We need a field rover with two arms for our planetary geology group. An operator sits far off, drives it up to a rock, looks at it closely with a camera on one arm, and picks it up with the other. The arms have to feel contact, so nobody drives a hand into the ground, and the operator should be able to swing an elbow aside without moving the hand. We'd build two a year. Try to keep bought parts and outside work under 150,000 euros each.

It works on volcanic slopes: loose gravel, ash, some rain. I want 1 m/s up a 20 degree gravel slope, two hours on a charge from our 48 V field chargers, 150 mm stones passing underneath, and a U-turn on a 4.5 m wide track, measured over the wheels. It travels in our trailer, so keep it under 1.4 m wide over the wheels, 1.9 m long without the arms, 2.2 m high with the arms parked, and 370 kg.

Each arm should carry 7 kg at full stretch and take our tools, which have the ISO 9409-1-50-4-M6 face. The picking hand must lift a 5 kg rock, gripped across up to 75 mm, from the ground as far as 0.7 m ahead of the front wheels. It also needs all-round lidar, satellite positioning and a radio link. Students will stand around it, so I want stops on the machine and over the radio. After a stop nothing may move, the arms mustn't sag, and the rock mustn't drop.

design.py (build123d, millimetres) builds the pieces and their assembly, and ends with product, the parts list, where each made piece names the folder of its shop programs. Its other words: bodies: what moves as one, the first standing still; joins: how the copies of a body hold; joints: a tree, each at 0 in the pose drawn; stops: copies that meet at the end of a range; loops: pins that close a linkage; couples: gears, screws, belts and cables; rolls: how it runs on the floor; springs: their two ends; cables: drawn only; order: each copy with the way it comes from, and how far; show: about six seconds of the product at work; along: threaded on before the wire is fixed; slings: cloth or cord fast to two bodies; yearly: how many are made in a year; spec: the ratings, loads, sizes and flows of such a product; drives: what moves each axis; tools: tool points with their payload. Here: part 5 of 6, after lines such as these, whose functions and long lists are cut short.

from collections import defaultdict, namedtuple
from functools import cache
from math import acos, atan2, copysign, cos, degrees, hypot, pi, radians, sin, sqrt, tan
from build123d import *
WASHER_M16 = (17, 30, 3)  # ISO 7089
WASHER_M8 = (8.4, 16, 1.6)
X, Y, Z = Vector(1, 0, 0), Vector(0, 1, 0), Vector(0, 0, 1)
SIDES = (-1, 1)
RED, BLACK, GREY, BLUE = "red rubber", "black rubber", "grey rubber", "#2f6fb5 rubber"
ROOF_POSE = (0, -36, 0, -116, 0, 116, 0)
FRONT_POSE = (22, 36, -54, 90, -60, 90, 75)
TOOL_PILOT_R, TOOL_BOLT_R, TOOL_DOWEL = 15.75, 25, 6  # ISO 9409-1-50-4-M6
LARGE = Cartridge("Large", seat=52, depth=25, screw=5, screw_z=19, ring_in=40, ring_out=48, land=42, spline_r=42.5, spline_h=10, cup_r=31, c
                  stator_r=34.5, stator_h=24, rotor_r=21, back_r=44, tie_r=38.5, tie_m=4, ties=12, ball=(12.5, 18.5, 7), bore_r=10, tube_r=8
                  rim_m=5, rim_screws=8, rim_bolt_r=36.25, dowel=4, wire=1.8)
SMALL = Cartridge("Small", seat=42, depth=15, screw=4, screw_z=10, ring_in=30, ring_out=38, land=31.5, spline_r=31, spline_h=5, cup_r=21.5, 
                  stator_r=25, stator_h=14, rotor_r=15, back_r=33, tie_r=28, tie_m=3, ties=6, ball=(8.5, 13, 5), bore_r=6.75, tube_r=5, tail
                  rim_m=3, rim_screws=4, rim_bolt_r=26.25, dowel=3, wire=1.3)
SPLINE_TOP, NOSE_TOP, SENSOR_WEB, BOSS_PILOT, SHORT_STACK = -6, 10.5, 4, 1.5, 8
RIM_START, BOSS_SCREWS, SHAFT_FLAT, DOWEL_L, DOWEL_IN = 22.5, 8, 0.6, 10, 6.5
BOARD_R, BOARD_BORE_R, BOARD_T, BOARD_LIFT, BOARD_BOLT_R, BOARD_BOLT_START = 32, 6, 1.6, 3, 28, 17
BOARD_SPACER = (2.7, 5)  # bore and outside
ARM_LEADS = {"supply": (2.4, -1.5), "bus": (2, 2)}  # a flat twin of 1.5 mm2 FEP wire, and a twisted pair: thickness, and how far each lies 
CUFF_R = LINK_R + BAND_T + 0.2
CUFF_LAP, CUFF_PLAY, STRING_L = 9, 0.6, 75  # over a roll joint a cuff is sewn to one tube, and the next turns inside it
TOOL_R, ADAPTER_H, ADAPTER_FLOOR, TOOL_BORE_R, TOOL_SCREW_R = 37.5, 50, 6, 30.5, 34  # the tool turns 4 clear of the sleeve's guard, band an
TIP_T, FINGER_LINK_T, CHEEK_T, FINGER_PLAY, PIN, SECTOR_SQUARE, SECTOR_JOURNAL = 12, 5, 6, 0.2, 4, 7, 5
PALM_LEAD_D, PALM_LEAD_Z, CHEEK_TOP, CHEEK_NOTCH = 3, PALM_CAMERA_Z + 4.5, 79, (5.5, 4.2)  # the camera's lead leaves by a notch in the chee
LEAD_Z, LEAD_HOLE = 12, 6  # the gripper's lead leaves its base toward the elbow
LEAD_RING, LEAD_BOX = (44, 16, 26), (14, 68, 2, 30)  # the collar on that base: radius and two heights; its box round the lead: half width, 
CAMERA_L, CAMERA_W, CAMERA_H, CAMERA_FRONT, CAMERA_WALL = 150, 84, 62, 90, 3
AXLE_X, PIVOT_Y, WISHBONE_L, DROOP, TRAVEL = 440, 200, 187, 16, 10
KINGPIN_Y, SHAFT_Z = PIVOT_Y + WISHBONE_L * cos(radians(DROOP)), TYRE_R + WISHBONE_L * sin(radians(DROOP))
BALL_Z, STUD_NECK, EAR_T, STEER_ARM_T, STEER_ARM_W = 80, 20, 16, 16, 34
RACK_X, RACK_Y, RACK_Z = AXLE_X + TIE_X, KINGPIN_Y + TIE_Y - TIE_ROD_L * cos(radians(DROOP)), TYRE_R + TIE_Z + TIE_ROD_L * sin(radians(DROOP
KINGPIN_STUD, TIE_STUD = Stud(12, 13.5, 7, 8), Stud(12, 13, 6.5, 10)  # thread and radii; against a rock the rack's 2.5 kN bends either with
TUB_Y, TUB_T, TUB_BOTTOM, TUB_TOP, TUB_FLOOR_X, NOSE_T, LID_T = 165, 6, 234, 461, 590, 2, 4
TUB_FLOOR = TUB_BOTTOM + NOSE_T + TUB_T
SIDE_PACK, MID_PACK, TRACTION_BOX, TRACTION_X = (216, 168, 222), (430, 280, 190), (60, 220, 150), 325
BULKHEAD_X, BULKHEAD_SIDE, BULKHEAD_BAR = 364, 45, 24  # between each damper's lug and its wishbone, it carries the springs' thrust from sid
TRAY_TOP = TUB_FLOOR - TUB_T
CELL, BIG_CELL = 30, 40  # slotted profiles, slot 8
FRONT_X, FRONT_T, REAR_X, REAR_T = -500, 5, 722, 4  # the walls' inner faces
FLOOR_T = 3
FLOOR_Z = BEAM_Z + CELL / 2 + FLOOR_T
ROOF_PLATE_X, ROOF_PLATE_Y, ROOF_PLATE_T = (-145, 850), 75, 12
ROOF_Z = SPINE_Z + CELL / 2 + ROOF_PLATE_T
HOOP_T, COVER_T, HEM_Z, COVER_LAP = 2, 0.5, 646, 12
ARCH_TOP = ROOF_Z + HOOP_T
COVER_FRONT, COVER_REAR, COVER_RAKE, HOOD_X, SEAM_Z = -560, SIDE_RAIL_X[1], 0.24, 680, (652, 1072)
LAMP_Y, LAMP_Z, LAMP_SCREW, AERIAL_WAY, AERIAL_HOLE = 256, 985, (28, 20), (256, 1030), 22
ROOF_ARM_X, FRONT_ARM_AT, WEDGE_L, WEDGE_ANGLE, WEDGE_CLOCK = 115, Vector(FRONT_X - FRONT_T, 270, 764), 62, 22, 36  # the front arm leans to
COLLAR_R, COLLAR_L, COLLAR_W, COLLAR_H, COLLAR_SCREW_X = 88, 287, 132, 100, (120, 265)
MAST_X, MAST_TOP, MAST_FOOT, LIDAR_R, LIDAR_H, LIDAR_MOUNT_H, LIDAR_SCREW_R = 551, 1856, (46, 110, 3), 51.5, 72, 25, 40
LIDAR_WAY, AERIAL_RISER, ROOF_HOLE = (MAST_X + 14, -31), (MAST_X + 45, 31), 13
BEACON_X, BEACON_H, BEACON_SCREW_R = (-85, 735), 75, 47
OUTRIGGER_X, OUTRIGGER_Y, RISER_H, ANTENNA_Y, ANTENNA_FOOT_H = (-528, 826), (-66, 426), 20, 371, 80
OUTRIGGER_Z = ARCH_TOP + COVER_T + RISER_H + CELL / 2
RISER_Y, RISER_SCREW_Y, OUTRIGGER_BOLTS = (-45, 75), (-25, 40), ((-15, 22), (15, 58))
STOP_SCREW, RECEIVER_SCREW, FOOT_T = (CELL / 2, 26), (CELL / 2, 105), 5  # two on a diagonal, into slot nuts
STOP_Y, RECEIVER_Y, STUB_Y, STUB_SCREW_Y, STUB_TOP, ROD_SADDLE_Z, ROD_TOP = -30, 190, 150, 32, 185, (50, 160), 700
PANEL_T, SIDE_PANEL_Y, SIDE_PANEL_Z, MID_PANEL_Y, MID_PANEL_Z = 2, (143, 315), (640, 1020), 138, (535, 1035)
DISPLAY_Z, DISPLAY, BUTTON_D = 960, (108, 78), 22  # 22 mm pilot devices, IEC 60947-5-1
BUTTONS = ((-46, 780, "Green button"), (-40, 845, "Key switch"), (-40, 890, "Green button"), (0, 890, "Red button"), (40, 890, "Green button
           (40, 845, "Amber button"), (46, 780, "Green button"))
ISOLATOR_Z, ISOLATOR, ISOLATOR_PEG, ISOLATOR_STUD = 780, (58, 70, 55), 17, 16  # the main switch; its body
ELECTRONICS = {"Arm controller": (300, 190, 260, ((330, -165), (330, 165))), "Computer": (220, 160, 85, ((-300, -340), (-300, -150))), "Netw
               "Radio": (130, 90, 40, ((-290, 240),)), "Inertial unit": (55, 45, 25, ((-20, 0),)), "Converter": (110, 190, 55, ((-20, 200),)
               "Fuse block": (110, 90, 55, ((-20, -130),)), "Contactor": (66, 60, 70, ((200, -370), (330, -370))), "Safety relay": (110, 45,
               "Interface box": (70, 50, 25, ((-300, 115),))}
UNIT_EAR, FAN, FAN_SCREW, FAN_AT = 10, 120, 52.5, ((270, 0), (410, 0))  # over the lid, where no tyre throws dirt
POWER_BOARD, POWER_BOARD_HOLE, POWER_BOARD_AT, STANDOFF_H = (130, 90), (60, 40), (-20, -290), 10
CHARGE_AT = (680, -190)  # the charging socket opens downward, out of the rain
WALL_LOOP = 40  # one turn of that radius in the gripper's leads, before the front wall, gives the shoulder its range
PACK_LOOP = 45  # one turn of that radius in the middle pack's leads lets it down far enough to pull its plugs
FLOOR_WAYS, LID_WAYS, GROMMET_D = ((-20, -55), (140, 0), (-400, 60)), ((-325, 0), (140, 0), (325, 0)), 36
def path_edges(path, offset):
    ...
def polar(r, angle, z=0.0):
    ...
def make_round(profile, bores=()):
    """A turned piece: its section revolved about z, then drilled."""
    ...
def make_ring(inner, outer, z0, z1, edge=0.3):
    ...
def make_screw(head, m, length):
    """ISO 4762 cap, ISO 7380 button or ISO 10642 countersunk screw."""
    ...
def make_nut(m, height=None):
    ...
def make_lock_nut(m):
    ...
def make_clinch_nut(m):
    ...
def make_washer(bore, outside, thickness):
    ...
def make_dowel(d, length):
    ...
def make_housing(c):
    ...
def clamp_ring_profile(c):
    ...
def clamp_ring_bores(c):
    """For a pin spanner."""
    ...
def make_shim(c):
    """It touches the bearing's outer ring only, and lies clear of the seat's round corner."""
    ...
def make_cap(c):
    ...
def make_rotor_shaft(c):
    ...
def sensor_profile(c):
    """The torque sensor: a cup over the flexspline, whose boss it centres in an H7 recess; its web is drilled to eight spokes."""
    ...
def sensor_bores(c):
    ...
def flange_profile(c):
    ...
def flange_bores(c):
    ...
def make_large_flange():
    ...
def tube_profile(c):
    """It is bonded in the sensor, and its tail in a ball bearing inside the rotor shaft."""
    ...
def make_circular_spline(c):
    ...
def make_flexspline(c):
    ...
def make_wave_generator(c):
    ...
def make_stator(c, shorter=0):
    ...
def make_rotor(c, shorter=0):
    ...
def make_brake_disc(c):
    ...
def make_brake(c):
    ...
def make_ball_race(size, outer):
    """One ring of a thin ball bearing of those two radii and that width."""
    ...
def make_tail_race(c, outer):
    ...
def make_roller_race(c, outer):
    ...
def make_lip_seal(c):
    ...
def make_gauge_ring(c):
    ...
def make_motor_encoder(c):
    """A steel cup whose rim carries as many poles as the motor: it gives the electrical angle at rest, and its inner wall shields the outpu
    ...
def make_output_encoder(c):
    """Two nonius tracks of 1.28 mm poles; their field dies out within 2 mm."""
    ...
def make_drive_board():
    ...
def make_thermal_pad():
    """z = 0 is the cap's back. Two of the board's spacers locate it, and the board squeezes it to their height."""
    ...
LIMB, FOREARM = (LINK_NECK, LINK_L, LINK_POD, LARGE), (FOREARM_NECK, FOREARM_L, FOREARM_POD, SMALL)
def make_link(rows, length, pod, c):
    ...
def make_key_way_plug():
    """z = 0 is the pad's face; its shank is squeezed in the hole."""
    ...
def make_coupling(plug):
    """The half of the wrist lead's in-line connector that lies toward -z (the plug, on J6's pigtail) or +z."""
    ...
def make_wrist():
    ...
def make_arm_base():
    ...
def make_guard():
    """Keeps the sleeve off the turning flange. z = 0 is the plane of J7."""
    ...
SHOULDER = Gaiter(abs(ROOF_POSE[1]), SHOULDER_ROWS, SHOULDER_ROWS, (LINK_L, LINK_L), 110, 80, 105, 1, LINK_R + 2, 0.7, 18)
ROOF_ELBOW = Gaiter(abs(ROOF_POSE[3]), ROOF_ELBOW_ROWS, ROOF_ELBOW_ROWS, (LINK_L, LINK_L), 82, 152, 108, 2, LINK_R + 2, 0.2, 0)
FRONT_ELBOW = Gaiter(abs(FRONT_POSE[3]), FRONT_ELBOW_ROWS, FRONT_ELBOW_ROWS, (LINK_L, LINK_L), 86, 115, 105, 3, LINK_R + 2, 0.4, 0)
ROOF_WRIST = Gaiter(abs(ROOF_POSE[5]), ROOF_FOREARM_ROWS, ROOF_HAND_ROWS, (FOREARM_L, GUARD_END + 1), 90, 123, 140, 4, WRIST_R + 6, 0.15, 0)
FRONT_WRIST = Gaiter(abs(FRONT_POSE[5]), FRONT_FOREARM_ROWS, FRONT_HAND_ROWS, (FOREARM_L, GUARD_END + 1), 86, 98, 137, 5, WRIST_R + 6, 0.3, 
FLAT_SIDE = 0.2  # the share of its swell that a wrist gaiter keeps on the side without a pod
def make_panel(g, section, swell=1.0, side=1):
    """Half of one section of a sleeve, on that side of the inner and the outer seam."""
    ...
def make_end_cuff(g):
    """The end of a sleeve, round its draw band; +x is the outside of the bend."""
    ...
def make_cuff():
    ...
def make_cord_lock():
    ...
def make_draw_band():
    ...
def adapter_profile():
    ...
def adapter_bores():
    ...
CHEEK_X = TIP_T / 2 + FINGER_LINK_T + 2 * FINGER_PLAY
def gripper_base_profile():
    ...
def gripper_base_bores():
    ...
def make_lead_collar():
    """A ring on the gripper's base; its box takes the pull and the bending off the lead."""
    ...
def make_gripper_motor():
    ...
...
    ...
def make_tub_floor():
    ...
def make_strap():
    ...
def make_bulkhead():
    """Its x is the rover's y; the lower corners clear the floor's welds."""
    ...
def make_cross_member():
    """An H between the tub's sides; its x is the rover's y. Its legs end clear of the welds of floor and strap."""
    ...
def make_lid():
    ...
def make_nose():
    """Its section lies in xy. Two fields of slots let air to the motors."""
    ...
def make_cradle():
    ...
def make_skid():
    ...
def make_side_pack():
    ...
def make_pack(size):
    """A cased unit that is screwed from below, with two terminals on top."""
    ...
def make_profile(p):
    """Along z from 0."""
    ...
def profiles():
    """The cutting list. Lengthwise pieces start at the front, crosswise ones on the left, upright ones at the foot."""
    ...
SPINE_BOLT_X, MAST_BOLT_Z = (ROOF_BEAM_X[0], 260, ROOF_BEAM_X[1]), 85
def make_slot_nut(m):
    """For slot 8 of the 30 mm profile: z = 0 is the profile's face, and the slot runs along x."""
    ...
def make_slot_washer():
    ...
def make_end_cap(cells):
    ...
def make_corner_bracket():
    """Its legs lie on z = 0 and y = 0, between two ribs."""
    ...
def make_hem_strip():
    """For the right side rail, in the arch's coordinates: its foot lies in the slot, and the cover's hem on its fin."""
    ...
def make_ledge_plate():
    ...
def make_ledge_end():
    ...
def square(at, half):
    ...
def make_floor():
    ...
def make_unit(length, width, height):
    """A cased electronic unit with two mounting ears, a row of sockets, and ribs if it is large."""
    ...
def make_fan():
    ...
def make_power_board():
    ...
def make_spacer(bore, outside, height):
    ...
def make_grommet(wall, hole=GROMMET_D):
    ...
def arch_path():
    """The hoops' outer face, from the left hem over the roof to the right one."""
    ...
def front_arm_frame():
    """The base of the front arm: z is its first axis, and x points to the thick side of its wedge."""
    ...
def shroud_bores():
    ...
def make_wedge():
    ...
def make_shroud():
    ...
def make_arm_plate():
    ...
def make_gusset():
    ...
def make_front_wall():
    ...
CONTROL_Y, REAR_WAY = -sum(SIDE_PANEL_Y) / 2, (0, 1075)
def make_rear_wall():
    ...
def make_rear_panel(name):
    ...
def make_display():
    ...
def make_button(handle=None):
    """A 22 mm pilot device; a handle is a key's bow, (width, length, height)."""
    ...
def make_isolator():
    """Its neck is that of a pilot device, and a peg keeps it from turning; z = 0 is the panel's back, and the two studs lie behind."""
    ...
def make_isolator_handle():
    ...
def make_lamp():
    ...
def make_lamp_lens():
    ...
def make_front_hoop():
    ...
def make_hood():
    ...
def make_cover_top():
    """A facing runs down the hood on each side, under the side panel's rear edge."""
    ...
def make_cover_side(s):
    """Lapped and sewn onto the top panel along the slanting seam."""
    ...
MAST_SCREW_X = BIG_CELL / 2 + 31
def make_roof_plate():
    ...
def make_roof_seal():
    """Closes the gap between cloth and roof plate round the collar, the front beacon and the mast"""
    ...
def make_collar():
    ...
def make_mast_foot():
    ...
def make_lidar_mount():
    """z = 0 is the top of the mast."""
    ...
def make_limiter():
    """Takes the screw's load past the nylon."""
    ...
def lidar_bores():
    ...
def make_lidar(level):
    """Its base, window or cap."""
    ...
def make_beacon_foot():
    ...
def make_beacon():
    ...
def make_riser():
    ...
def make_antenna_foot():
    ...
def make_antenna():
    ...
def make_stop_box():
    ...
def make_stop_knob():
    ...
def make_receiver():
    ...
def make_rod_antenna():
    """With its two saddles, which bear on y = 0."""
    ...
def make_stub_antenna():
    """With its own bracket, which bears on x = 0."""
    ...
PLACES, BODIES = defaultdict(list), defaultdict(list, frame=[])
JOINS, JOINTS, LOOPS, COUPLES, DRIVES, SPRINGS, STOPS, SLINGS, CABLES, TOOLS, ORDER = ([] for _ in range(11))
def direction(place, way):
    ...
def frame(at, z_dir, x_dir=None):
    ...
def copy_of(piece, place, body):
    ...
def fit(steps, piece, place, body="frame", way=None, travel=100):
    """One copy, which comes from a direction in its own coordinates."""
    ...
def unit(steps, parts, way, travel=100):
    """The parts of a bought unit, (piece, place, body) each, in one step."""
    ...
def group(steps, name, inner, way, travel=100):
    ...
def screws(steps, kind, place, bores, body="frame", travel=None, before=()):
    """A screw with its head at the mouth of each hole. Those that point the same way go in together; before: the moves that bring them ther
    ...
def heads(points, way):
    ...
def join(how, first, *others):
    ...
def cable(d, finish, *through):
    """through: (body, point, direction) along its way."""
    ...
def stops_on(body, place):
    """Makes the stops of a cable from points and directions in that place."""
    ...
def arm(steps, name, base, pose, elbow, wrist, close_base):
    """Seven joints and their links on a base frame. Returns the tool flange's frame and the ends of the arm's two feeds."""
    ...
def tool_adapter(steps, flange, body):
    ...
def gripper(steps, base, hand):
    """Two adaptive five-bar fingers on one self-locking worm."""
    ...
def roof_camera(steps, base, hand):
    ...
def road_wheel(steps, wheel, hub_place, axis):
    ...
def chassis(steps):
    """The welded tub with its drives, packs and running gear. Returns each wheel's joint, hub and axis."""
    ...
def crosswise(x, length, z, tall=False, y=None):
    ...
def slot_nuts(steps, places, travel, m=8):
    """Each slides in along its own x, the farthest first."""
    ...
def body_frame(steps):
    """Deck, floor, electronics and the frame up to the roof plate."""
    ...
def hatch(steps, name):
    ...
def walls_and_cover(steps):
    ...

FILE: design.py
def roof_fittings(steps):
    here, cloth = Pos(), ARCH_TOP + COVER_T
    mast, foot_x = [], BIG_CELL / 2 + MAST_FOOT[2]
    fit(mast, "Mast", Pos(MAST_X, 0, ROOF_Z))
    for s in SIDES:
        fit(mast, "Mast foot", frame((MAST_X + s * BIG_CELL / 2, 0, ROOF_Z), Y * -s, X * s), way=X, travel=30)
    screws(mast, "Button screw M8x55", here, heads([(MAST_X - foot_x, 0, ROOF_Z + MAST_BOLT_Z)], X))
    fit(mast, "Nut M8", frame((MAST_X + foot_x, 0, ROOF_Z + MAST_BOLT_Z), X), way=Z, travel=20)
    fit(mast, "Rod antenna", Pos(MAST_X, BIG_CELL / 2, ROOF_Z), way=Y, travel=30)
    screws(mast, "Button screw M8x50", here, heads([(MAST_X, -BIG_CELL / 2, ROOF_Z + z) for z in ROD_SADDLE_Z], Y))
    fit(mast, "Lidar mount", Pos(MAST_X, 0, MAST_TOP), way=Z, travel=40)
    fit(mast, "Compression limiter", Pos(MAST_X, 0, MAST_TOP), way=Z, travel=40)
    screws(mast, "Cap screw M8x30", here, heads([(MAST_X, 0, MAST_TOP + 11.5)], -Z), travel=60)
    lidar = Pos(MAST_X, 0, MAST_TOP + LIDAR_MOUNT_H)
    unit(mast, [(f"Lidar {part}", lidar, "frame") for part in ("base", "window", "cap")], Z, 30)
    screws(mast, "Cap screw M5x12", lidar * Pos(0, 0, -6), lidar_bores())
    group(steps, "mast", mast, Z, 60)
    screws(steps, "Cap screw M8x35", here, heads([(MAST_X, 0, ROOF_Z - ROOF_PLATE_T)], Z), travel=160, before=[X * 420])  # takes a push on the mast, which its feet only clock
    hatch(steps, "Middle panel")
    screws(steps, "Button screw M8x12", here, heads([(MAST_X + s * MAST_SCREW_X, 0, ROOF_Z + MAST_FOOT[2]) for s in SIDES], -Z))
    for x, z, screw in zip(BEACON_X, (ROOF_Z, cloth), ("Button screw M4x12", "Button screw M4x16")):
        join("glue", fit(steps, "Beacon foot", Pos(x, 0, z), way=Z), fit(steps, "Beacon", Pos(x, 0, z), way=Z, travel=30))
        screws(steps, screw, here, heads([(x, s * BEACON_SCREW_R, z + 4) for s in SIDES], -Z))
    top = OUTRIGGER_Z + CELL / 2
    for x, under, screw in zip(OUTRIGGER_X, (ROOF_Z, ROOF_Z - ROOF_PLATE_T), ("Button screw M6x12", "Button screw M6x25")):
        inner = []
        fit(inner, "Outrigger", crosswise(x, 0, OUTRIGGER_Z, y=OUTRIGGER_Y[0]))
        fit(inner, "Riser", Pos(x, 0, cloth), way=-Z, travel=30)
        screws(inner, "Button screw M6x40", here, heads([(x + dx, y, top) for dx, y in OUTRIGGER_BOLTS], -Z))
        fit(inner, "Antenna foot", Pos(x, ANTENNA_Y, top), way=Z, travel=30)
        fit(inner, "Antenna", Pos(x, ANTENNA_Y, top + ANTENNA_FOOT_H), way=Z, travel=30)
        screws(inner, "Cap screw M6x120", here, heads([(x, ANTENNA_Y, top - CELL)], Z))
        if x > 0:
            stop_feet, receiver_feet = square((x, STOP_Y), STOP_SCREW)[::3], square((x, RECEIVER_Y), RECEIVER_SCREW)[::3]
            slot_nuts(inner, [frame((*at, top), Z, -Y) for at in stop_feet], lambda place: place.position.Y - OUTRIGGER_Y[0] + 20, 4)
            slot_nuts(inner, [frame((*at, top), Z, Y) for at in receiver_feet], lambda place: OUTRIGGER_Y[1] - place.position.Y + 20, 4)
            unit(inner, [(piece, Pos(x, STOP_Y, top), "frame") for piece in ("Stop box", "Stop knob")], Z, 40)
            fit(inner, "Receiver", Pos(x, RECEIVER_Y, top), way=Z, travel=30)
            screws(inner, "Cap screw M4x12", here, heads([(*at, top + FOOT_T) for at in stop_feet + receiver_feet], -Z), travel=100)
            slot_nuts(inner, [frame((x + CELL, STUB_Y + s * STUB_SCREW_Y, OUTRIGGER_Z), X, -Y) for s in (1, -1)], lambda place: place.position.Y - OUTRIGGER_Y[0] + 20)
        group(steps, f"outrigger at {x}", inner, Z, 60)
        screws(steps, screw, here, heads([(x, y, under) for y in RISER_SCREW_Y], Z))
    stub = Pos(OUTRIGGER_X[1] + CELL, STUB_Y, OUTRIGGER_Z)
    fit(steps, "Stub antenna", stub, way=X, travel=40)
    screws(steps, "Button screw M8x12", stub, heads([(4, s * STUB_SCREW_Y, 0) for s in SIDES], -X))


def both_arms(steps):
    """Returns the two tool frames and the ways of the two arm cables."""
    roof, wedge = Pos(ROOF_ARM_X, 0, ROOF_Z), Location(front_arm_frame())

    def collar():
        fit(steps, "Collar", roof, way=Z, travel=160)
        screws(steps, "Cap screw M5x16", roof, heads([(x, 0, 6) for x in COLLAR_SCREW_X], -Z), travel=130)

    def shroud():
        fit(steps, "Shroud", wedge, way=Z, travel=280)
        screws(steps, "Button screw M4x8", wedge, shroud_bores(), travel=70)

    flange, roof_way = arm(steps, "roof", roof, ROOF_POSE, ROOF_ELBOW, ROOF_WRIST, collar)
    camera = tool_adapter(steps, flange, "roof link 7")
    roof_camera(steps, camera, "roof link 7")
    flange, front_way = arm(steps, "front", wedge, FRONT_POSE, FRONT_ELBOW, FRONT_WRIST, shroud)
    hand = tool_adapter(steps, flange, "front link 7")
    gripper(steps, hand, "front link 7")
    return camera, hand, roof_way, front_way


def lead(d, finish, start, *way):
    """A cable on the frame. Its ends are (point, direction out of the terminal); a point between them may bring its own direction too."""
    stops = [start, *way[:-1], (way[-1][0], -Vector(way[-1][1]))]
    spots = [Vector(p[0]) if len(p) == 2 else Vector(p) for p in stops]
    ways = [p[1] if len(p) == 2 else (spots[k + 1] - spots[k]).normalized() + (spots[k] - spots[k - 1]).normalized() for k, p in enumerate(stops)]
    cable(d, finish, *(("frame", at, heading) for at, heading in zip(spots, ways)))


def plug(name, k, copy=0, aside=0):
    """One of the three sockets on top of an electronic unit."""
    length, width, height, places = ELECTRONICS[name]
    return Vector(places[copy][0] + k * length / 4 + aside, places[copy][1] + width / 2 - 10, FLOOR_Z + height + 6), Z


def bridge(d, finish, a, b, z):
    """From one upright socket to another, by a run at that height."""
    run = Vector((b[0] - a[0]).X, (b[0] - a[0]).Y, 0)
    way, bend = run.normalized(), min(run.length * 0.45, 45)
    lead(d, finish, a, *((Vector(p.X, p.Y, z), way) for p in (a[0] + way * bend, b[0] - way * bend)), b)


def riser(at, z0, z1, dx=0, dy=0):
    """Straight up or down through a hole."""
    return [((at[0] + dx, at[1] + dy, z), Z * copysign(1, z1 - z0)) for z in (z0, z1)]


def board_plug(x, y):
    return Vector(POWER_BOARD_AT[0] + x, POWER_BOARD_AT[1] + y, FLOOR_Z + STANDOFF_H + BOARD_T + 9), Z


BOARD_INLET, BOARD_OUTLETS = (-52, 0), [(x, s * 34) for s in SIDES for x in (-36, -12, 12, 36)]


def supply_cables():
    under, over = FLOOR_Z - 25, FLOOR_Z + 25
    for s in SIDES:
        for k, finish in ((-1, RED), (1, BLACK)):
            post = Vector(k * 60, s * (TUB_Y + 120), TUB_FLOOR + SIDE_PACK[2] + 12)
            lead(8, finish, (post, Z), (k * 25 - 20, s * 235, 565), ((k * 8 - 20, s * 130 - 10, 565), Y * -s), *riser(FLOOR_WAYS[0], under, over + 40, 5 * k, 5 * s), ((k * 18 - 20, -70 + 3 * s, 745), (k * 0.5, -1, 0)), plug("Fuse block", k, aside=2 * s))
    for s, finish in ((-1, RED), (1, BLACK)):
        post = Vector(0, s * 40, TRAY_TOP + MID_PACK[2] + 8)
        loop_at, turns = Vector(LID_WAYS[1][0] - 5 - PACK_LOOP, s * 20, 540), [radians(90 * k) for k in range(5)]
        slack = [(loop_at + Vector(PACK_LOOP * cos(t), s * 3 * t, PACK_LOOP * sin(t)), (-sin(t), s * 0.07, cos(t))) for t in turns]
        lead(8, finish, (post + Z * 4, X), ((100, s * 12, 438), X), *riser(LID_WAYS[1], 464, 474, -5, 5 * s), *slack, *riser(FLOOR_WAYS[1], under + 15, over, -5, 5 * s), (100, -30 + 10 * s, 780), plug("Fuse block", s))
    for s in SIDES:  # between the two arm controllers to the main switch, and back
        stud, y = Vector(REAR_X + REAR_T - ISOLATOR[2] - 12, CONTROL_Y + s * ISOLATOR_STUD, ISOLATOR_Z), -48 + 7 * s
        lead(10, RED, plug("Fuse block", s, aside=-2), ((60, y, 800 + 7 * s), X), ((490, y, 800 + 7 * s), X), ((560 + 12 * s, -140, 790), -Y), (stud, -X))
    bridge(10, RED, plug("Fuse block", 0), plug("Contactor", -1), 800)
    bridge(10, RED, plug("Contactor", 0), plug("Contactor", -1, 1), 780)
    lead(10, RED, plug("Contactor", 0, 1), ((280, -335, 835), -X), ((140, -315, 835), (-1, 0.3, 0)), ((30, -140, 815), (-0.5, 1, -0.2)), plug("Fuse block", 1, aside=2))
    bridge(6, BLACK, plug("Fuse block", 0, aside=3), plug("Converter", -1), 790)
    lead(7, BLACK, (Vector(*CHARGE_AT, FLOOR_Z - FLOOR_T + 38), Z), ((CHARGE_AT[0] - 20, CHARGE_AT[1], 900), Z), ((560, -180, 990), -X), ((60, -110, 930), -X), plug("Fuse block", 0, aside=-2))
    for n in (0, 1):
        bridge(9, BLACK, plug("Fuse block", 1, aside=4 * n - 2), plug("Arm controller", -1, n), 950 + 12 * n)
        bridge(5, GREY, plug("Safety relay", n - 1), plug("Contactor", 1, n, 3), 820 + 12 * n)
        bridge(5, BLUE, plug("Network switch", 1, aside=4 * n - 2), plug("Arm controller", 1, n), 975 + 8 * n)
        bridge(5, BLUE, plug("Network switch", 0, aside=4 * n - 2), plug("Computer", 1, n), 790 + 12 * n)
        lead(5, BLACK, board_plug(*BOARD_OUTLETS[n]), ((-110, -275 + 10 * n, 820), -X), (plug("Computer", -1, n)[0] + Vector(45, 0, 80), -X), plug("Computer", -1, n))
    bridge(6, BLACK, plug("Converter", 1), board_plug(*BOARD_INLET), 850)
    for k, name in enumerate(("Network switch", "Radio", "Inertial unit")):
        bridge(4, BLACK, board_plug(*BOARD_OUTLETS[4 + k]), plug(name, -1), 862 + 8 * k)
    bridge(4, BLACK, board_plug(BOARD_OUTLETS[4][0] + 2, BOARD_OUTLETS[4][1]), plug("Interface box", 0), 886)
    bridge(5, BLUE, plug("Interface box", -1), plug("Network switch", 1), 760)
    bridge(5, BLUE, plug("Radio", 0), plug("Network switch", 0), 850)
    bridge(4, GREY, plug("Inertial unit", 1), plug("Computer", 0, 1), 810)
    bridge(4, GREY, plug("Radio", 1), plug("Safety relay", 1), 1000)
    bridge(4, BLACK, board_plug(*BOARD_OUTLETS[2]), plug("Safety relay", 1, aside=3), 860)
    for n, (x, y) in enumerate(FAN_AT):
        bridge(3, BLACK, board_plug(BOARD_OUTLETS[3][0] + 2 * n, BOARD_OUTLETS[3][1]), (Vector(x, y, FLOOR_Z + 25), Z), 935 + 6 * n)


def traction_cables():
    under, over = FLOOR_Z - 25, FLOOR_Z + 25
    for e, way in zip(SIDES, LID_WAYS[::2]):
        posts = [Vector(e * TRACTION_X, s * 40, TUB_FLOOR + TRACTION_BOX[2] + 8) for s in SIDES]
        for dx, d, finish, source, post in ((7, 9, BLACK, plug("Fuse block", -1, aside=2 * e), posts[0]), (0, 4, GREY, plug("Computer", 0, aside=2 * e), posts[1])):
            lead(d, finish, source, ((-10, -170, 850 + 8 * e + dx), X) if d > 4 else (-100, -200, 880), ((135, -150, 870 + 8 * e + dx), Y), *riser(FLOOR_WAYS[1], over + 40, under, dx, e * (5 + (7 - dx) * 0.8)), ((140 + e * 70, dx, 560), X * e), *riser(way, 500, 450, 0, 5 - dx * 1.5), (post, Z))
        for post, s in zip(posts, SIDES):
            motor = Vector(e * AXLE_X, s * (TUB_Y - TUB_T - 135), SHAFT_Z + 42)
            lead(8, BLACK, (post, Z), ((e * (BULKHEAD_X + 3), s * 34, 426), X * e), (motor, Z))
        lead(6, BLACK, (posts[1], Z), ((e * (BULKHEAD_X + 3), 60, 425), X * e), ((e * (RACK_X - 28), 60, 425), X * e), (Vector(e * RACK_X, 60, RACK_Z + 20), Z))


def on_cover(x, run, lift):
    """A point over the cover, that far round the arch from its crown."""
    arch = Wire(path_edges(arch_path(), 2 * COVER_T + lift))
    return x, *tuple(arch @ (0.5 + run / arch.length))[:2]


def through_front(dy, dz):
    return [((x, AERIAL_WAY[0] + dy, AERIAL_WAY[1] + dz), X) for x in (FRONT_X - 25, FRONT_X + 30)]


def through_rear(dy, dz=3):
    """From inside, through the rear wall's grommet and out from under the hood."""
    return [((REAR_X - 160, dy, 1025), X), ((REAR_X - 70, dy, 1035), (1, 0, 0.3)), *(((REAR_X + x, dy, REAR_WAY[1] + dz), X) for x in (-12, 50)), ((OUTRIGGER_X[1] + 55, 3 * dy, ROOF_Z - 20), Z)]


def backward(stops):
    return [(at, -Vector(way)) for at, way in stops[::-1]]


def sensor_cables():
    lamps, top, inside, cloth = board_plug(*BOARD_OUTLETS[7]), OUTRIGGER_Z + CELL / 2, REAR_X - 40, ARCH_TOP + COVER_T
    left, right = ((Vector(FRONT_X - FRONT_T - 10, s * LAMP_Y, LAMP_Z + 29), Z) for s in SIDES)
    over_hoop = lambda run, way: [(on_cover(COVER_FRONT - 10, run, -9), Z * way), (on_cover(COVER_FRONT + 8, run + 20 * way, 3), (way, 0.8, 0))][::way]
    lead(3, BLACK, left, (FRONT_X - 45, -232, 1085), *over_hoop(-170, 1), on_cover(FRONT_X + 15, -70, 2), on_cover(FRONT_X + 15, 110, 2), *over_hoop(220, -1), (FRONT_X - 58, 245, 1060),
         *through_front(-3, 3), (-400, 200, 1000), (-40, -240, 900), lamps)
    lead(3, BLACK, right, ((FRONT_X - 30, LAMP_Y + 30, 1045), Y), ((FRONT_X - 45, LAMP_Y + 62, 1015), -Z), ((FRONT_X - 62, LAMP_Y + 25, 1012), (0, -1, 0.6)), *through_front(3, -3), (-400, 210, 990), (-40, -232, 900), lamps)
    for x, z in zip(BEACON_X, (ROOF_Z, cloth)):
        lead(3, BLACK, lamps, (20, -200, 980), ((x + (30 if x < 0 else -70), -10, 1005), Y if x < 0 else X), *([((inside + 20, 0, REAR_WAY[1] - 6), X)] * (x > 0)), ((x, 0, ROOF_Z - 20), Z), (Vector(x, 0, z + BEACON_H - 10), -Z))
    lead(5, BLACK, plug("Interface box", 1), (-200, 40, 990), ((MAST_X - 60, -20, 1000), X), *riser(LIDAR_WAY, ROOF_Z - 60, MAST_TOP - 70), (MAST_X + 30, -56, MAST_TOP + 10),
         (Vector(MAST_X, 0, MAST_TOP + LIDAR_MOUNT_H + 9) + polar(LIDAR_R, -60), polar(1, -60)))
    dish = top + ANTENNA_FOOT_H + 4
    lead(5, GREY, plug("Safety relay", 0), (500, -300, 980), *through_rear(-8), (OUTRIGGER_X[1] + 70, STOP_Y, top), (Vector(OUTRIGGER_X[1] + 34, STOP_Y, top + 25), X))
    lead(5, BLACK, plug("Computer", 0, 1, 3), (-150, -20, 1010), *through_rear(2), (OUTRIGGER_X[1] + 60, 80, top), (Vector(OUTRIGGER_X[1] + 22, 110, top + 16), X))
    lead(3, BLACK, board_plug(BOARD_OUTLETS[6][0] + 2, BOARD_OUTLETS[6][1]), (60, -180, 1000), *through_rear(-5, -3), (OUTRIGGER_X[1] + 58, 86, top - 6), (Vector(OUTRIGGER_X[1] + 22, 118, top + 12), X))
    lead(4, BLACK, plug("Radio", 1, aside=3), (-100, 120, 1010), *through_rear(9), (OUTRIGGER_X[1] + 60, STUB_Y - 40, ROOF_Z - 15), (Vector(OUTRIGGER_X[1] + CELL + 30, STUB_Y, OUTRIGGER_Z - 20), -Z))
    lead(4, BLACK, (Vector(OUTRIGGER_X[1] + 14, RECEIVER_Y + 70, top + 33), Z), (Vector(OUTRIGGER_X[1], ANTENNA_Y - 50, dish), -Y))
    lead(4, BLACK, plug("Radio", 0, aside=3), (-100, 110, 1005), ((MAST_X - 40, AERIAL_RISER[1], 1010), X), *riser(AERIAL_RISER, ROOF_Z - 60, ROOF_Z + 25), (Vector(MAST_X + 24, 54, ROOF_Z + 70), X))
    lead(4, BLACK, (Vector(OUTRIGGER_X[0] - 50, ANTENNA_Y, dish), -X), ((OUTRIGGER_X[0] - 70, ANTENNA_Y - 10, dish - 40), -Z), ((COVER_FRONT - 30, 330, 1130), -Z), *through_front(3, 3), (-100, 130, 1015), *through_rear(-2, 9),
         (OUTRIGGER_X[1] + 62, 60, top + 12), (Vector(OUTRIGGER_X[1] + 22, 102, top + 22), X))
    lead(5, GREY, plug("Fuse block", 0, aside=-3), (100, -280, 940), ((600, CONTROL_Y, DISPLAY_Z), X), (Vector(REAR_X + REAR_T + PANEL_T - 25, CONTROL_Y, DISPLAY_Z), -X))
    tail, (key_y, key_z) = REAR_X + REAR_T + PANEL_T - 38, next(b[:2] for b in BUTTONS if b[2] == "Key switch")
    lead(6, GREY, plug("Safety relay", -1, aside=-3), (540, -300, 850), (Vector(tail, CONTROL_Y + BUTTONS[0][0], BUTTONS[0][1]), -X))
    lead(3, GREY, (Vector(tail, CONTROL_Y + key_y, key_z), -X), ((560, -250, 960), (-1, 0.3, 0.3)), ((120, 60, 995), (-1, 1, 0)), plug("Converter", 0))
    for (y0, z0, _), (y1, z1, _) in zip(BUTTONS, BUTTONS[1:]):
        lead(3, GREY, (Vector(tail, CONTROL_Y + y0, z0), -X), (tail - 30, CONTROL_Y + (y0 + y1) / 2, (z0 + z1) / 2), (Vector(tail, CONTROL_Y + y1, z1), -X))


def arm_cables(roof_way, front_way, camera):
    """Supply and bus to the first joint of each arm. The roof camera's lead runs outside, slack enough for every pose: it only lies on the cover, and is first tied at the rear outrigger."""
    on_frame = lambda *stops: [("frame", Vector(at), way) for at, way in stops]
    for (d, aside), finish, roof_feed, front_feed in zip(ARM_LEADS.values(), (BLACK, GREY), roof_way, front_way):
        y, z = FRONT_ARM_AT.Y + aside, FRONT_ARM_AT.Z
        cable(d, finish, *on_frame(plug("Arm controller", 0, 0, aside), ((240, aside - 40, 1010), (-1, 0.4, 0.3)), ((ROOF_ARM_X, aside, ROOF_Z - 30), Z)), *roof_feed)
        cable(d, finish, *on_frame(plug("Arm controller", 0, 1, aside), ((200, y - 8, 960), -X), ((FRONT_X + 70, y, z + 10), -X), ((FRONT_X, y, z), -X)), *front_feed)
    lens, tail = stops_on("roof link 7", camera), CAMERA_L - CAMERA_FRONT
    lying = [Vector(on_cover(x, run, 5)) for x, run in ((-345, 130), (-310, 190), (-245, 310), (-170, 390), (-105, 445), (-30, 478), (130, 440), (300, 370), (520, 320), (700, 240), (OUTRIGGER_X[1] + 36, 130), (OUTRIGGER_X[1] + 90, 100))]
    cable(5, BLUE, lens((10, 20, 25), X), lens((tail + 5, 20, 25), X), lens((tail + 30, 95, 10), (-0.2, 1, -0.4)), lens((10, 160, -80), (-0.6, 0, -0.8)),
          *on_frame(((-350, 125, 1230), -Z), *((b, c - a) for a, b, c in zip(lying, lying[1:], lying[2:])), ((OUTRIGGER_X[1] + 75, 80, ROOF_Z - 25), (0, -1, -1)), *backward(through_rear(8, -5)[:4]),
                    ((-200, 50, 980), -X), (plug("Network switch", -1, aside=3)[0], -Z)))


def beside(stops, side, gap):
    """The stops of a second lead that is tied along the first; it starts on that side."""
    for body, at, way in stops:
        way = Vector(way).normalized()
        side = (side - way * side.dot(way)).normalized()
        yield body, at + side * gap, way

def gripper_cables(hand):
    """The gripper's lead and the palm camera's run together. They are tied only under the J5 and the J3 cuff, and hang free from there to the wall's grommet.
    Drawn round the joints at the ends of their ranges, the wrist needs 520, the elbow 600 and the shoulder 930; the three loops give 550, 680 and 1060."""
    palm, forearm, upper = stops_on("front link 7", hand), stops_on("front link 5", PLACES["Forearm link"][1]), stops_on("front link 3", PLACES["Arm link"][6])
    on_frame = lambda *stops: [("frame", Vector(at), Vector(way)) for at, way in stops]
    reach, tie, turn_at = LEAD_BOX[1], CUFF_R + 8, Vector(FRONT_X - 100, AERIAL_WAY[0] - 3, AERIAL_WAY[1] - 3 - WALL_LOOP)
    wrist = [palm((0, -reach - 12, LEAD_Z), -Y), forearm((62, 190, 22), (-0.1, 1, 0)), forearm((10, 322, 5), (-1, 0, -0.5)), forearm((-8, 200, -45), (0.2, -1, 0)), forearm((0, tie, 0), (-1, 0, 0.3))]
    elbow = [forearm((-85, 190, 35), (-0.4, 1, 0.1)), *on_frame(((-1135, 350, 440), (0.8, 1, 0)), ((-1095, 410, 560), Z)), upper((0, 0, -tie), (-0.5, 1, 0))]
    shoulder = on_frame(((-900, 215, 680), X), ((-740, 215, 760), (1, 0, 1.2)),
                        *((turn_at + Vector(-WALL_LOOP * cos(t), 1.3 * (t - 2.5 * pi), WALL_LOOP * sin(t)), (sin(t), 0.03, cos(t))) for t in [radians(90 * k) for k in range(6)]))
    run = wrist + elbow + shoulder
    cable(5, BLACK, palm((0, 4 - TOOL_R, LEAD_Z), -Y), *run, *on_frame(*through_front(-3, -3), ((200, 250, 1000), X), (plug("Arm controller", 1, 1, -3)[0], -Z)))
    socket_at = plug("Computer", 1, 1, -4)[0]
    cable(PALM_LEAD_D, BLACK, palm((CHEEK_X, 0, PALM_LEAD_Z), X), palm((CHEEK_X + CHEEK_T, 0, PALM_LEAD_Z), X), palm((TOOL_R - 4, -12, 58), (0, -0.8, -1)), palm((28, -46, 36), (-0.1, -1, -0.5)), palm((28, -84, 24), (0.3, -1, 0)),
          *beside(run[1:], direction(hand, X), 4.5), *on_frame(*through_front(0, 0), ((-330, 80, 960), (0.3, -1, -0.6)), (socket_at, -Z)))


def draw_strings(steps):
    """The draw bands' loose ends, each pair through a cord lock."""
    for name, out in (("front J3", Y), ("front J5", -X)):
        roll = next(j for j in JOINTS if j["name"] == name)
        knot, axis = Vector(roll["at"]) + (out + Z * 0.3).normalized() * (CUFF_R + 3), Vector(roll["axis"])
        steps.append({"put": [copy_of("Cord lock", frame(knot + out * 2, out), roll["on"])], "in_place": "threaded"})
        for s in SIDES:
            aside = out * 26 + axis * 7 * s
            cable(4, "#f1f0ea fabric", *((roll["on"], knot + axis * 2 * s + out * along, out) for along in (0, 12)), (roll["on"], knot + aside - Z * 22, -Z), (roll["on"], knot + aside * 1.2 - Z * (STRING_L + 10 * s), -Z))


HUBS = chassis(ORDER)
body_frame(ORDER)
walls_and_cover(ORDER)
roof_fittings(ORDER)
CAMERA_AT, GRIPPER_AT, ROOF_WAY, FRONT_WAY = both_arms(ORDER)
WHEELS = [road_wheel(ORDER, *hub) for hub in HUBS]
supply_cables()
traction_cables()
sensor_cables()
arm_cables(ROOF_WAY, FRONT_WAY, CAMERA_AT)
gripper_cables(GRIPPER_AT)
draw_strings(ORDER)


def copies(piece, shape):
    return [place * shape for place in PLACES[piece]]


if __name__ == "__main__":
    assembly = Compound(children=[
        *copies("Large housing", make_housing(LARGE)),  # Large housing
        *copies("Large cap", make_cap(LARGE)),  # Large cap
        *copies("Large rotor shaft", make_rotor_shaft(LARGE)),  # Large rotor shaft
        *copies("Large torque sensor", make_round(sensor_profile(LARGE), sensor_bores(LARGE))),  # Large torque sensor
        *copies("Large output flange", make_large_flange()),  # Large output flange
        *copies("Large cable tube", make_round(tube_profile(LARGE))),  # Large cable tube
        *copies("Large circular spline 160", make_circular_spline(LARGE)),  # Large circular spline 160
        *copies("Large flexspline 160", make_flexspline(LARGE)),  # Large flexspline 160
        *copies("Large wave generator 160", make_wave_generator(LARGE)),  # Large wave generator 160
        *copies("Large circular spline 100", make_circular_spline(LARGE)),  # Large circular spline 100
        *copies("Large flexspline 100", make_flexspline(LARGE)),  # Large flexspline 100
        *copies("Large wave generator 100", make_wave_generator(LARGE)),  # Large wave generator 100
        *copies("Large brake", make_brake(LARGE)),  # Large brake
        *copies("Large brake disc", make_brake_disc(LARGE)),  # Large brake disc
        *copies("Large bearing outer", make_ball_race(LARGE.ball, True)),  # Large bearing outer
        *copies("Large bearing inner", make_ball_race(LARGE.ball, False)),  # Large bearing inner
        *copies("Large shim", make_shim(LARGE)),  # Large shim
        *copies("Large roller bearing outer", make_roller_race(LARGE, True)),  # Large roller bearing outer
        *copies("Large roller bearing inner", make_roller_race(LARGE, False)),  # Large roller bearing inner
        *copies("Large clamp ring", make_round(clamp_ring_profile(LARGE), clamp_ring_bores(LARGE))),  # Large clamp ring
        *copies("Large tail bearing outer", make_tail_race(LARGE, True)),  # Large tail bearing outer
        *copies("Large tail bearing inner", make_tail_race(LARGE, False)),  # Large tail bearing inner
        *copies("Large rim dowel", make_dowel(LARGE.dowel, DOWEL_L)),  # Large rim dowel
        *copies("Large lip seal", make_lip_seal(LARGE)),  # Large lip seal
        *copies("Large gauge ring", make_gauge_ring(LARGE)),  # Large gauge ring
        *copies("Large motor encoder ring", make_motor_encoder(LARGE)),  # Large motor encoder ring
        *copies("Large output encoder ring", make_output_encoder(LARGE)),  # Large output encoder ring
        *copies("Small housing", make_housing(SMALL)),  # Small housing
        *copies("Small cap", make_cap(SMALL)),  # Small cap
        *copies("Small rotor shaft", make_rotor_shaft(SMALL)),  # Small rotor shaft
        *copies("Small torque sensor", make_round(sensor_profile(SMALL), sensor_bores(SMALL))),  # Small torque sensor
        *copies("Small output flange", make_round(flange_profile(SMALL), flange_bores(SMALL))),  # Small output flange
        *copies("Small cable tube", make_round(tube_profile(SMALL))),  # Small cable tube
        *copies("Small circular spline 160", make_circular_spline(SMALL)),  # Small circular spline 160
        *copies("Small flexspline 160", make_flexspline(SMALL)),  # Small flexspline 160
        *copies("Small wave generator 160", make_wave_generator(SMALL)),  # Small wave generator 160
        *copies("Small brake", make_brake(SMALL)),  # Small brake
        *copies("Small brake disc", make_brake_disc(SMALL)),  # Small brake disc
        *copies("Small bearing outer", make_ball_race(SMALL.ball, True)),  # Small bearing outer
        *copies("Small bearing inner", make_ball_race(SMALL.ball, False)),  # Small bearing inner
        *copies("Small shim", make_shim(SMALL)),  # Small shim
        *copies("Small roller bearing outer", make_roller_race(SMALL, True)),  # Small roller bearing outer
        *copies("Small roller bearing inner", make_roller_race(SMALL, False)),  # Small roller bearing inner
        *copies("Small clamp ring", make_round(clamp_ring_profile(SMALL), clamp_ring_bores(SMALL))),  # Small clamp ring
        *copies("Small tail bearing outer", make_tail_race(SMALL, True)),  # Small tail bearing outer
        *copies("Small tail bearing inner", make_tail_race(SMALL, False)),  # Small tail bearing inner
        *copies("Small rim dowel", make_dowel(SMALL.dowel, DOWEL_L)),  # Small rim dowel
        *copies("Small lip seal", make_lip_seal(SMALL)),  # Small lip seal
        *copies("Small gauge ring", make_gauge_ring(SMALL)),  # Small gauge ring
        *copies("Small motor encoder ring", make_motor_encoder(SMALL)),  # Small motor encoder ring
        *copies("Small output encoder ring", make_output_encoder(SMALL)),  # Small output encoder ring
        *copies("Stator 70x18", make_stator(LARGE)),  # Stator 70x18
        *copies("Rotor 70x18", make_rotor(LARGE)),  # Rotor 70x18
        *copies("Stator 70x10", make_stator(LARGE, SHORT_STACK)),  # Stator 70x10
        *copies("Rotor 70x10", make_rotor(LARGE, SHORT_STACK)),  # Rotor 70x10
        *copies("Stator 50x08", make_stator(SMALL)),  # Stator 50x08
        *copies("Rotor 50x08", make_rotor(SMALL)),  # Rotor 50x08
        *copies("Drive board spacer", make_spacer(*BOARD_SPACER, BOARD_LIFT)),  # Drive board spacer
        *copies("Thermal pad", make_thermal_pad()),  # Thermal pad
        *copies("Flange dowel", make_dowel(TOOL_DOWEL, 12)),  # Flange dowel
        *copies("Drive board", make_drive_board()),  # Drive board
        *copies("Arm base", make_arm_base()),  # Arm base
        *copies("Arm link", make_link(*LIMB)),  # Arm link
        *copies("Forearm link", make_link(*FOREARM)),  # Forearm link
        *copies("Wrist housing", make_wrist()),  # Wrist housing
        *copies("Key way plug", make_key_way_plug()),  # Key way plug
        *copies("Wrist lead plug", make_coupling(True)),  # Wrist lead plug
        *copies("Wrist lead socket", make_coupling(False)),  # Wrist lead socket
        *copies("Sleeve guard", make_guard()),  # Sleeve guard
        *copies("Shoulder panel A", make_panel(SHOULDER, 0)),  # Shoulder panel A
        *copies("Shoulder panel B", make_panel(SHOULDER, 1)),  # Shoulder panel B
        *copies("Roof elbow panel A", make_panel(ROOF_ELBOW, 0)),  # Roof elbow panel A
        *copies("Roof elbow panel B", make_panel(ROOF_ELBOW, 1)),  # Roof elbow panel B
        *copies("Roof elbow panel C", make_panel(ROOF_ELBOW, 2)),  # Roof elbow panel C
        *copies("Front elbow panel A", make_panel(FRONT_ELBOW, 0)),  # Front elbow panel A
        *copies("Front elbow panel B", make_panel(FRONT_ELBOW, 1)),  # Front elbow panel B
        *copies("Front elbow panel C", make_panel(FRONT_ELBOW, 2)),  # Front elbow panel C
        *copies("Roof wrist panel A", make_panel(ROOF_WRIST, 0)),  # Roof wrist panel A
        *copies("Roof wrist panel B", make_panel(ROOF_WRIST, 0, FLAT_SIDE, -1)),  # Roof wrist panel B
        *copies("Roof wrist panel C", make_panel(ROOF_WRIST, 1)),  # Roof wrist panel C
        *copies("Roof wrist panel D", make_panel(ROOF_WRIST, 1, FLAT_SIDE, -1)),  # Roof wrist panel D
        *copies("Front wrist panel A", make_panel(FRONT_WRIST, 0)),  # Front wrist panel A
        *copies("Front wrist panel B", make_panel(FRONT_WRIST, 0, FLAT_SIDE, -1)),  # Front wrist panel B
        *copies("Front wrist panel C", make_panel(FRONT_WRIST, 1)),  # Front wrist panel C
        *copies("Front wrist panel D", make_panel(FRONT_WRIST, 1, FLAT_SIDE, -1)),  # Front wrist panel D
        *copies("Shoulder cuff", make_end_cuff(SHOULDER)),  # Shoulder cuff
        *copies("Roof cuff", make_end_cuff(ROOF_ELBOW)),  # Roof cuff
        *copies("Front cuff", make_end_cuff(FRONT_ELBOW)),  # Front cuff
        *copies("Draw band", make_draw_band()),  # Draw band
        *copies("Cord lock", make_cord_lock()),  # Cord lock
        *copies("Sleeve cuff", make_cuff()),  # Sleeve cuff
        *copies("Tool adapter", make_round(adapter_profile(), adapter_bores())),  # Tool adapter
        *copies("Gripper base", make_round(gripper_base_profile(), gripper_base_bores())),  # Gripper base
        *copies("Lead collar", make_lead_collar()),  # Lead collar
        *copies("Gripper motor", make_gripper_motor()),  # Gripper motor
        *copies("Gripper motor shaft", make_gripper_shaft()),  # Gripper motor shaft
        *copies("Gripper worm", make_worm()),  # Gripper worm
        *copies("Gripper sector", make_sector()),  # Gripper sector
        *copies("Gear cover", make_gear_cover()),  # Gear cover
        *copies("Finger driver", make_driver()),  # Finger driver
        *copies("Finger coupler", make_coupler()),  # Finger coupler
        *copies("Knee spring", make_knee_spring()),  # Knee spring
        *copies("Finger follower", make_follower()),  # Finger follower
        *copies("Fingertip", make_fingertip()),  # Fingertip
        *copies("Gripper cheek", make_cheek()),  # Gripper cheek
        *copies("Finger pad", make_pad()),  # Finger pad
        *copies("Finger pin", make_dowel(PIN, 22)),  # Finger pin
        *copies("Coupler pin", make_dowel(PIN, 32)),  # Coupler pin
        *copies("Pivot pin", make_dowel(PIN, 10)),  # Pivot pin
        *copies("Palm camera", make_palm_camera()),  # Palm camera
        *copies("Camera housing", make_camera_housing()),  # Camera housing
        *copies("Camera bezel", make_camera_bezel()),  # Camera bezel
        *copies("Camera", make_camera()),  # Camera
        *copies("Tyre", make_tyre()),  # Tyre
        *copies("Tyre valve", make_valve()),  # Tyre valve
        *copies("Rim outer half", make_rim("outer")),  # Rim outer half
        *copies("Rim inner half", make_rim("inner")),  # Rim inner half
        *copies("Hub", make_hub()),  # Hub
        *copies("Hub washer", make_washer(*WASHER_M16)),  # Hub washer
        *copies("Hub nut", make_lock_nut(16)),  # Hub nut
        *copies("Wheel bearing outer", make_wheel_race(True)),  # Wheel bearing outer
        *copies("Wheel bearing inner", make_wheel_race(False)),  # Wheel bearing inner
        *copies("Wheel bearing clip", make_wheel_clip()),  # Wheel bearing clip
        *copies("Knuckle", make_knuckle()),  # Knuckle
        *copies("Wishbone leg", make_round(leg_profile(), leg_bores())),  # Wishbone leg
        *copies("Wishbone apex", make_apex()),  # Wishbone apex
        *copies("Damper bar", make_damper_bar()),  # Damper bar
        *copies("Rod end M12", make_rod_end(12)),  # Rod end M12
        *copies("Rod end ball M12", make_rod_end_ball()),  # Rod end ball M12
        *copies("Jam nut M12", make_nut(12, 6)),  # Jam nut M12
        *copies("Rod end M16", make_rod_end(16)),  # Rod end M16
        *copies("Rod end ball M16", make_rod_end_ball()),  # Rod end ball M16
        *copies("Jam nut M16", make_nut(16, 8)),  # Jam nut M16
        *copies("Kingpin nut", make_kingpin_nut()),  # Kingpin nut
        *copies("Lock nut M12", make_lock_nut(12)),  # Lock nut M12
        *copies("Nut M8", make_nut(8)),  # Nut M8
        *copies("Washer M8", make_washer(*WASHER_M8)),  # Washer M8
        *copies("Clinch nut M3", make_clinch_nut(3)),  # Clinch nut M3
        *copies("Clinch nut M4", make_clinch_nut(4)),  # Clinch nut M4
        *copies("Clinch nut M5", make_clinch_nut(5)),  # Clinch nut M5
        *copies("Ball joint socket", make_ball_socket()),  # Ball joint socket
        *copies("Ball joint stud", make_kingpin_stud()),  # Ball joint stud
        *copies("Tie rod end socket", make_tie_rod_end()),  # Tie rod end socket
        *copies("Tie rod end stud", make_ball_stud(TIE_STUD, STEER_ARM_T)),  # Tie rod end stud
        *copies("Tie rod", make_round(tie_rod_profile(), tie_rod_bores())),  # Tie rod
        *copies("Upper bracket", make_upper_bracket()),  # Upper bracket
        *copies("Lower bracket", make_lower_bracket()),  # Lower bracket
        *copies("Damper", make_damper(True)),  # Damper
        *copies("Damper rod", make_damper(False)),  # Damper rod
        *copies("Damper sleeve", make_eye_sleeve()),  # Damper sleeve
        *copies("Spring", make_spring()),  # Spring
        *copies("Cardan inner yoke", make_yoke(False)),  # Cardan inner yoke
        *copies("Cardan outer yoke", make_yoke(True)),  # Cardan outer yoke
        *copies("Cardan cross", make_cross()),  # Cardan cross
        *copies("Cardan shaft", make_cardan_shaft()),  # Cardan shaft
        *copies("Wheel motor", make_wheel_motor()),  # Wheel motor
        *copies("Wheel motor shaft", make_wheel_motor_shaft()),  # Wheel motor shaft
        *copies("Steering gear", make_rack_housing()),  # Steering gear
        *copies("Steering rack", make_rack_bar()),  # Steering rack
        *copies("Rack end", make_rack_end()),  # Rack end
        *copies("Dowel 8x30", make_dowel(8, 30)),  # Dowel 8x30
        *copies("Dowel 8x20", make_dowel(8, 20)),  # Dowel 8x20
        *copies("Tub side", make_tub_side()),  # Tub side
        *copies("Tub floor", make_tub_floor()),  # Tub floor
        *copies("Strap", make_strap()),  # Strap
        *copies("Bulkhead", make_bulkhead()),  # Bulkhead
        *copies("Cross member", make_cross_member()),  # Cross member
        *copies("Battery tray", make_tray()),  # Battery tray
        *copies("Lid", make_lid()),  # Lid
        *copies("Nose", make_nose()),  # Nose
        *copies("Battery cradle", make_cradle()),  # Battery cradle
        *copies("Cradle skid", make_skid()),  # Cradle skid
        *copies("Side battery", make_side_pack()),  # Side battery
        *copies("Middle battery", make_pack(MID_PACK)),  # Middle battery
        *copies("Traction controller", make_pack(TRACTION_BOX)),  # Traction controller
        *copies("Thick grommet", make_grommet(LID_T)),  # Thick grommet
        *copies("Wall grommet", make_grommet(FRONT_T, AERIAL_HOLE)),  # Wall grommet
        *copies("Roof grommet", make_grommet(ROOF_PLATE_T, ROOF_HOLE)),  # Roof grommet
        *copies("Grommet", make_grommet(FLOOR_T)),  # Grommet
        *copies("Deck rail", make_profile(profiles()["Deck rail"])),  # Deck rail
        *copies("Ledge bar", make_profile(profiles()["Ledge bar"])),  # Ledge bar
        *copies("Bumper", make_profile(profiles()["Bumper"])),  # Bumper
        *copies("Post", make_profile(profiles()["Post"])),  # Post
        *copies("Front beam", make_profile(profiles()["Front beam"])),  # Front beam
        *copies("Beam", make_profile(profiles()["Beam"])),  # Beam
        *copies("Side rail", make_profile(profiles()["Side rail"])),  # Side rail
        *copies("Upright", make_profile(profiles()["Upright"])),  # Upright
        *copies("Longeron", make_profile(profiles()["Longeron"])),  # Longeron
        *copies("Roof beam", make_profile(profiles()["Roof beam"])),  # Roof beam
        *copies("Spine rail", make_profile(profiles()["Spine rail"])),  # Spine rail
        *copies("Mast", make_profile(profiles()["Mast"])),  # Mast
        *copies("Outrigger", make_profile(profiles()["Outrigger"])),  # Outrigger
        *copies("Slot nut M4", make_slot_nut(4)),  # Slot nut M4
        *copies("Slot nut M6", make_slot_nut(6)),  # Slot nut M6
        *copies("Slot nut M8", make_slot_nut(8)),  # Slot nut M8
        *copies("Slot washer", make_slot_washer()),  # Slot washer
        *copies("Hem strip", make_hem_strip()),  # Hem strip
        *copies("End cap", make_end_cap(1)),  # End cap
        *copies("Wide end cap", make_end_cap(2)),  # Wide end cap
        *copies("Corner bracket", make_corner_bracket()),  # Corner bracket
        *copies("Ledge plate", make_ledge_plate()),  # Ledge plate
        *copies("Ledge end", make_ledge_end()),  # Ledge end
        *copies("Floor", make_floor()),  # Floor
        *copies("Arm controller", make_unit(*ELECTRONICS["Arm controller"][:3])),  # Arm controller
        *copies("Computer", make_unit(*ELECTRONICS["Computer"][:3])),  # Computer
        *copies("Network switch", make_unit(*ELECTRONICS["Network switch"][:3])),  # Network switch
        *copies("Radio", make_unit(*ELECTRONICS["Radio"][:3])),  # Radio
        *copies("Inertial unit", make_unit(*ELECTRONICS["Inertial unit"][:3])),  # Inertial unit
        *copies("Converter", make_unit(*ELECTRONICS["Converter"][:3])),  # Converter
        *copies("Fuse block", make_unit(*ELECTRONICS["Fuse block"][:3])),  # Fuse block
        *copies("Contactor", make_unit(*ELECTRONICS["Contactor"][:3])),  # Contactor
        *copies("Safety relay", make_unit(*ELECTRONICS["Safety relay"][:3])),  # Safety relay
        *copies("Interface box", make_unit(*ELECTRONICS["Interface box"][:3])),  # Interface box
        *copies("Fan", make_fan()),  # Fan
        *copies("Power board", make_power_board()),  # Power board
        *copies("Board spacer", make_spacer(3.2, 6, STANDOFF_H)),  # Board spacer
        *copies("Arm wedge", make_wedge()),  # Arm wedge
        *copies("Shroud", make_shroud()),  # Shroud
        *copies("Arm plate", make_arm_plate()),  # Arm plate
        *copies("Gusset", make_gusset()),  # Gusset
        *copies("Front wall", make_front_wall()),  # Front wall
        *copies("Rear wall", make_rear_wall()),  # Rear wall
        *copies("Control panel", make_rear_panel("Control panel")),  # Control panel
        *copies("Blank panel", make_rear_panel("Blank panel")),  # Blank panel
        *copies("Middle panel", make_rear_panel("Middle panel")),  # Middle panel
        *copies("Display", make_display()),  # Display
        *copies("Green button", make_button()),  # Green button
        *copies("Red button", make_button()),  # Red button
        *copies("Amber button", make_button()),  # Amber button
        *copies("Key switch", make_button((3, 22, 26))),  # Key switch
        *copies("Main switch", make_isolator()),  # Main switch
        *copies("Main switch handle", make_isolator_handle()),  # Main switch handle
        *copies("Charging socket", make_button()),  # Charging socket
        *copies("Button nut", make_ring(BUTTON_D / 2, 14, -6, 0)),  # Button nut
        *copies("Lamp", make_lamp()),  # Lamp
        *copies("Lamp lens", make_lamp_lens()),  # Lamp lens
        *copies("Front hoop", make_front_hoop()),  # Front hoop
        *copies("Rear hood", make_hood()),  # Rear hood
        *copies("Cover top", make_cover_top()),  # Cover top
        *copies("Cover left side", make_cover_side(-1)),  # Cover left side
        *copies("Cover right side", make_cover_side(1)),  # Cover right side
        *copies("Roof plate", make_roof_plate()),  # Roof plate
        *copies("Roof seal", make_roof_seal()),  # Roof seal
        *copies("Collar", make_collar()),  # Collar
        *copies("Mast foot", make_mast_foot()),  # Mast foot
        *copies("Lidar mount", make_lidar_mount()),  # Lidar mount
        *copies("Lidar base", make_lidar(0)),  # Lidar base
        *copies("Lidar window", make_lidar(1)),  # Lidar window
        *copies("Lidar cap", make_lidar(2)),  # Lidar cap
        *copies("Compression limiter", make_limiter()),  # Compression limiter
        *copies("Beacon foot", make_beacon_foot()),  # Beacon foot
        *copies("Beacon", make_beacon()),  # Beacon
        *copies("Riser", make_riser()),  # Riser
        *copies("Antenna foot", make_antenna_foot()),  # Antenna foot
        *copies("Antenna", make_antenna()),  # Antenna
        *copies("Stop box", make_stop_box()),  # Stop box
        *copies("Stop knob", make_stop_knob()),  # Stop knob
        *copies("Receiver", make_receiver()),  # Receiver
        *copies("Rod antenna", make_rod_antenna()),  # Rod antenna
        *copies("Stub antenna", make_stub_antenna()),  # Stub antenna
        *copies("Button screw M3x8", make_screw("Button", 3, 8)),  # Button screw M3x8
        *copies("Button screw M3x10", make_screw("Button", 3, 10)),  # Button screw M3x10
        *copies("Button screw M4x6", make_screw("Button", 4, 6)),  # Button screw M4x6
        *copies("Button screw M4x8", make_screw("Button", 4, 8)),  # Button screw M4x8
        *copies("Button screw M4x12", make_screw("Button", 4, 12)),  # Button screw M4x12
        *copies("Button screw M4x16", make_screw("Button", 4, 16)),  # Button screw M4x16
        *copies("Button screw M4x25", make_screw("Button", 4, 25)),  # Button screw M4x25
        *copies("Button screw M5x8", make_screw("Button", 5, 8)),  # Button screw M5x8
        *copies("Button screw M6x8", make_screw("Button", 6, 8)),  # Button screw M6x8
        *copies("Button screw M6x10", make_screw("Button", 6, 10)),  # Button screw M6x10
        *copies("Button screw M6x12", make_screw("Button", 6, 12)),  # Button screw M6x12
        *copies("Button screw M6x16", make_screw("Button", 6, 16)),  # Button screw M6x16
        *copies("Button screw M6x25", make_screw("Button", 6, 25)),  # Button screw M6x25
        *copies("Button screw M6x40", make_screw("Button", 6, 40)),  # Button screw M6x40
        *copies("Button screw M8x12", make_screw("Button", 8, 12)),  # Button screw M8x12
        *copies("Button screw M8x16", make_screw("Button", 8, 16)),  # Button screw M8x16
        *copies("Button screw M8x25", make_screw("Button", 8, 25)),  # Button screw M8x25
        *copies("Button screw M8x30", make_screw("Button", 8, 30)),  # Button screw M8x30
        *copies("Button screw M8x50", make_screw("Button", 8, 50)),  # Button screw M8x50
        *copies("Button screw M8x55", make_screw("Button", 8, 55)),  # Button screw M8x55
        *copies("Cap screw M2.5x8", make_screw("Cap", 2.5, 8)),  # Cap screw M2.5x8
        *copies("Cap screw M3x12", make_screw("Cap", 3, 12)),  # Cap screw M3x12
        *copies("Cap screw M3x16", make_screw("Cap", 3, 16)),  # Cap screw M3x16
        *copies("Cap screw M4x10", make_screw("Cap", 4, 10)),  # Cap screw M4x10
        *copies("Cap screw M4x12", make_screw("Cap", 4, 12)),  # Cap screw M4x12
        *copies("Cap screw M4x30", make_screw("Cap", 4, 30)),  # Cap screw M4x30
        *copies("Cap screw M4x40", make_screw("Cap", 4, 40)),  # Cap screw M4x40
        *copies("Cap screw M5x8", make_screw("Cap", 5, 8)),  # Cap screw M5x8
        *copies("Cap screw M5x12", make_screw("Cap", 5, 12)),  # Cap screw M5x12
        *copies("Cap screw M5x16", make_screw("Cap", 5, 16)),  # Cap screw M5x16
        *copies("Cap screw M6x12", make_screw("Cap", 6, 12)),  # Cap screw M6x12
        *copies("Cap screw M6x16", make_screw("Cap", 6, 16)),  # Cap screw M6x16
        *copies("Cap screw M6x120", make_screw("Cap", 6, 120)),  # Cap screw M6x120
        *copies("Cap screw M8x14", make_screw("Cap", 8, 14)),  # Cap screw M8x14
        *copies("Cap screw M8x20", make_screw("Cap", 8, 20)),  # Cap screw M8x20
        *copies("Cap screw M8x25", make_screw("Cap", 8, 25)),  # Cap screw M8x25
        *copies("Cap screw M8x30", make_screw("Cap", 8, 30)),  # Cap screw M8x30
        *copies("Cap screw M8x35", make_screw("Cap", 8, 35)),  # Cap screw M8x35
        *copies("Cap screw M8x55", make_screw("Cap", 8, 55)),  # Cap screw M8x55
        *copies("Cap screw M8x80", make_screw("Cap", 8, 80)),  # Cap screw M8x80
        *copies("Cap screw M8x90", make_screw("Cap", 8, 90)),  # Cap screw M8x90
        *copies("Cap screw M8x130", make_screw("Cap", 8, 130)),  # Cap screw M8x130
        *copies("Cap screw M10x16", make_screw("Cap", 10, 16)),  # Cap screw M10x16
        *copies("Cap screw M10x35", make_screw("Cap", 10, 35)),  # Cap screw M10x35
        *copies("Cap screw M12x40", make_screw("Cap", 12, 40)),  # Cap screw M12x40
        *copies("Cap screw M12x50", make_screw("Cap", 12, 50)),  # Cap screw M12x50
        *copies("Cap screw M12x80", make_screw("Cap", 12, 80)),  # Cap screw M12x80
        *copies("Sunk screw M3x10", make_screw("Sunk", 3, 10)),  # Sunk screw M3x10
        *copies("Sunk screw M3x16", make_screw("Sunk", 3, 16)),  # Sunk screw M3x16
        *copies("Sunk screw M3x40", make_screw("Sunk", 3, 40)),  # Sunk screw M3x40
        *copies("Sunk screw M4x10", make_screw("Sunk", 4, 10)),  # Sunk screw M4x10
        *copies("Sunk screw M4x55", make_screw("Sunk", 4, 55)),  # Sunk screw M4x55
        *copies("Sunk screw M5x12", make_screw("Sunk", 5, 12)),  # Sunk screw M5x12
        *copies("Sunk screw M6x30", make_screw("Sunk", 6, 30)),  # Sunk screw M6x30
        *copies("Sunk screw M8x30", make_screw("Sunk", 8, 30)),  # Sunk screw M8x30
        *copies("Sunk screw M8x55", make_screw("Sunk", 8, 55)),  # Sunk screw M8x55
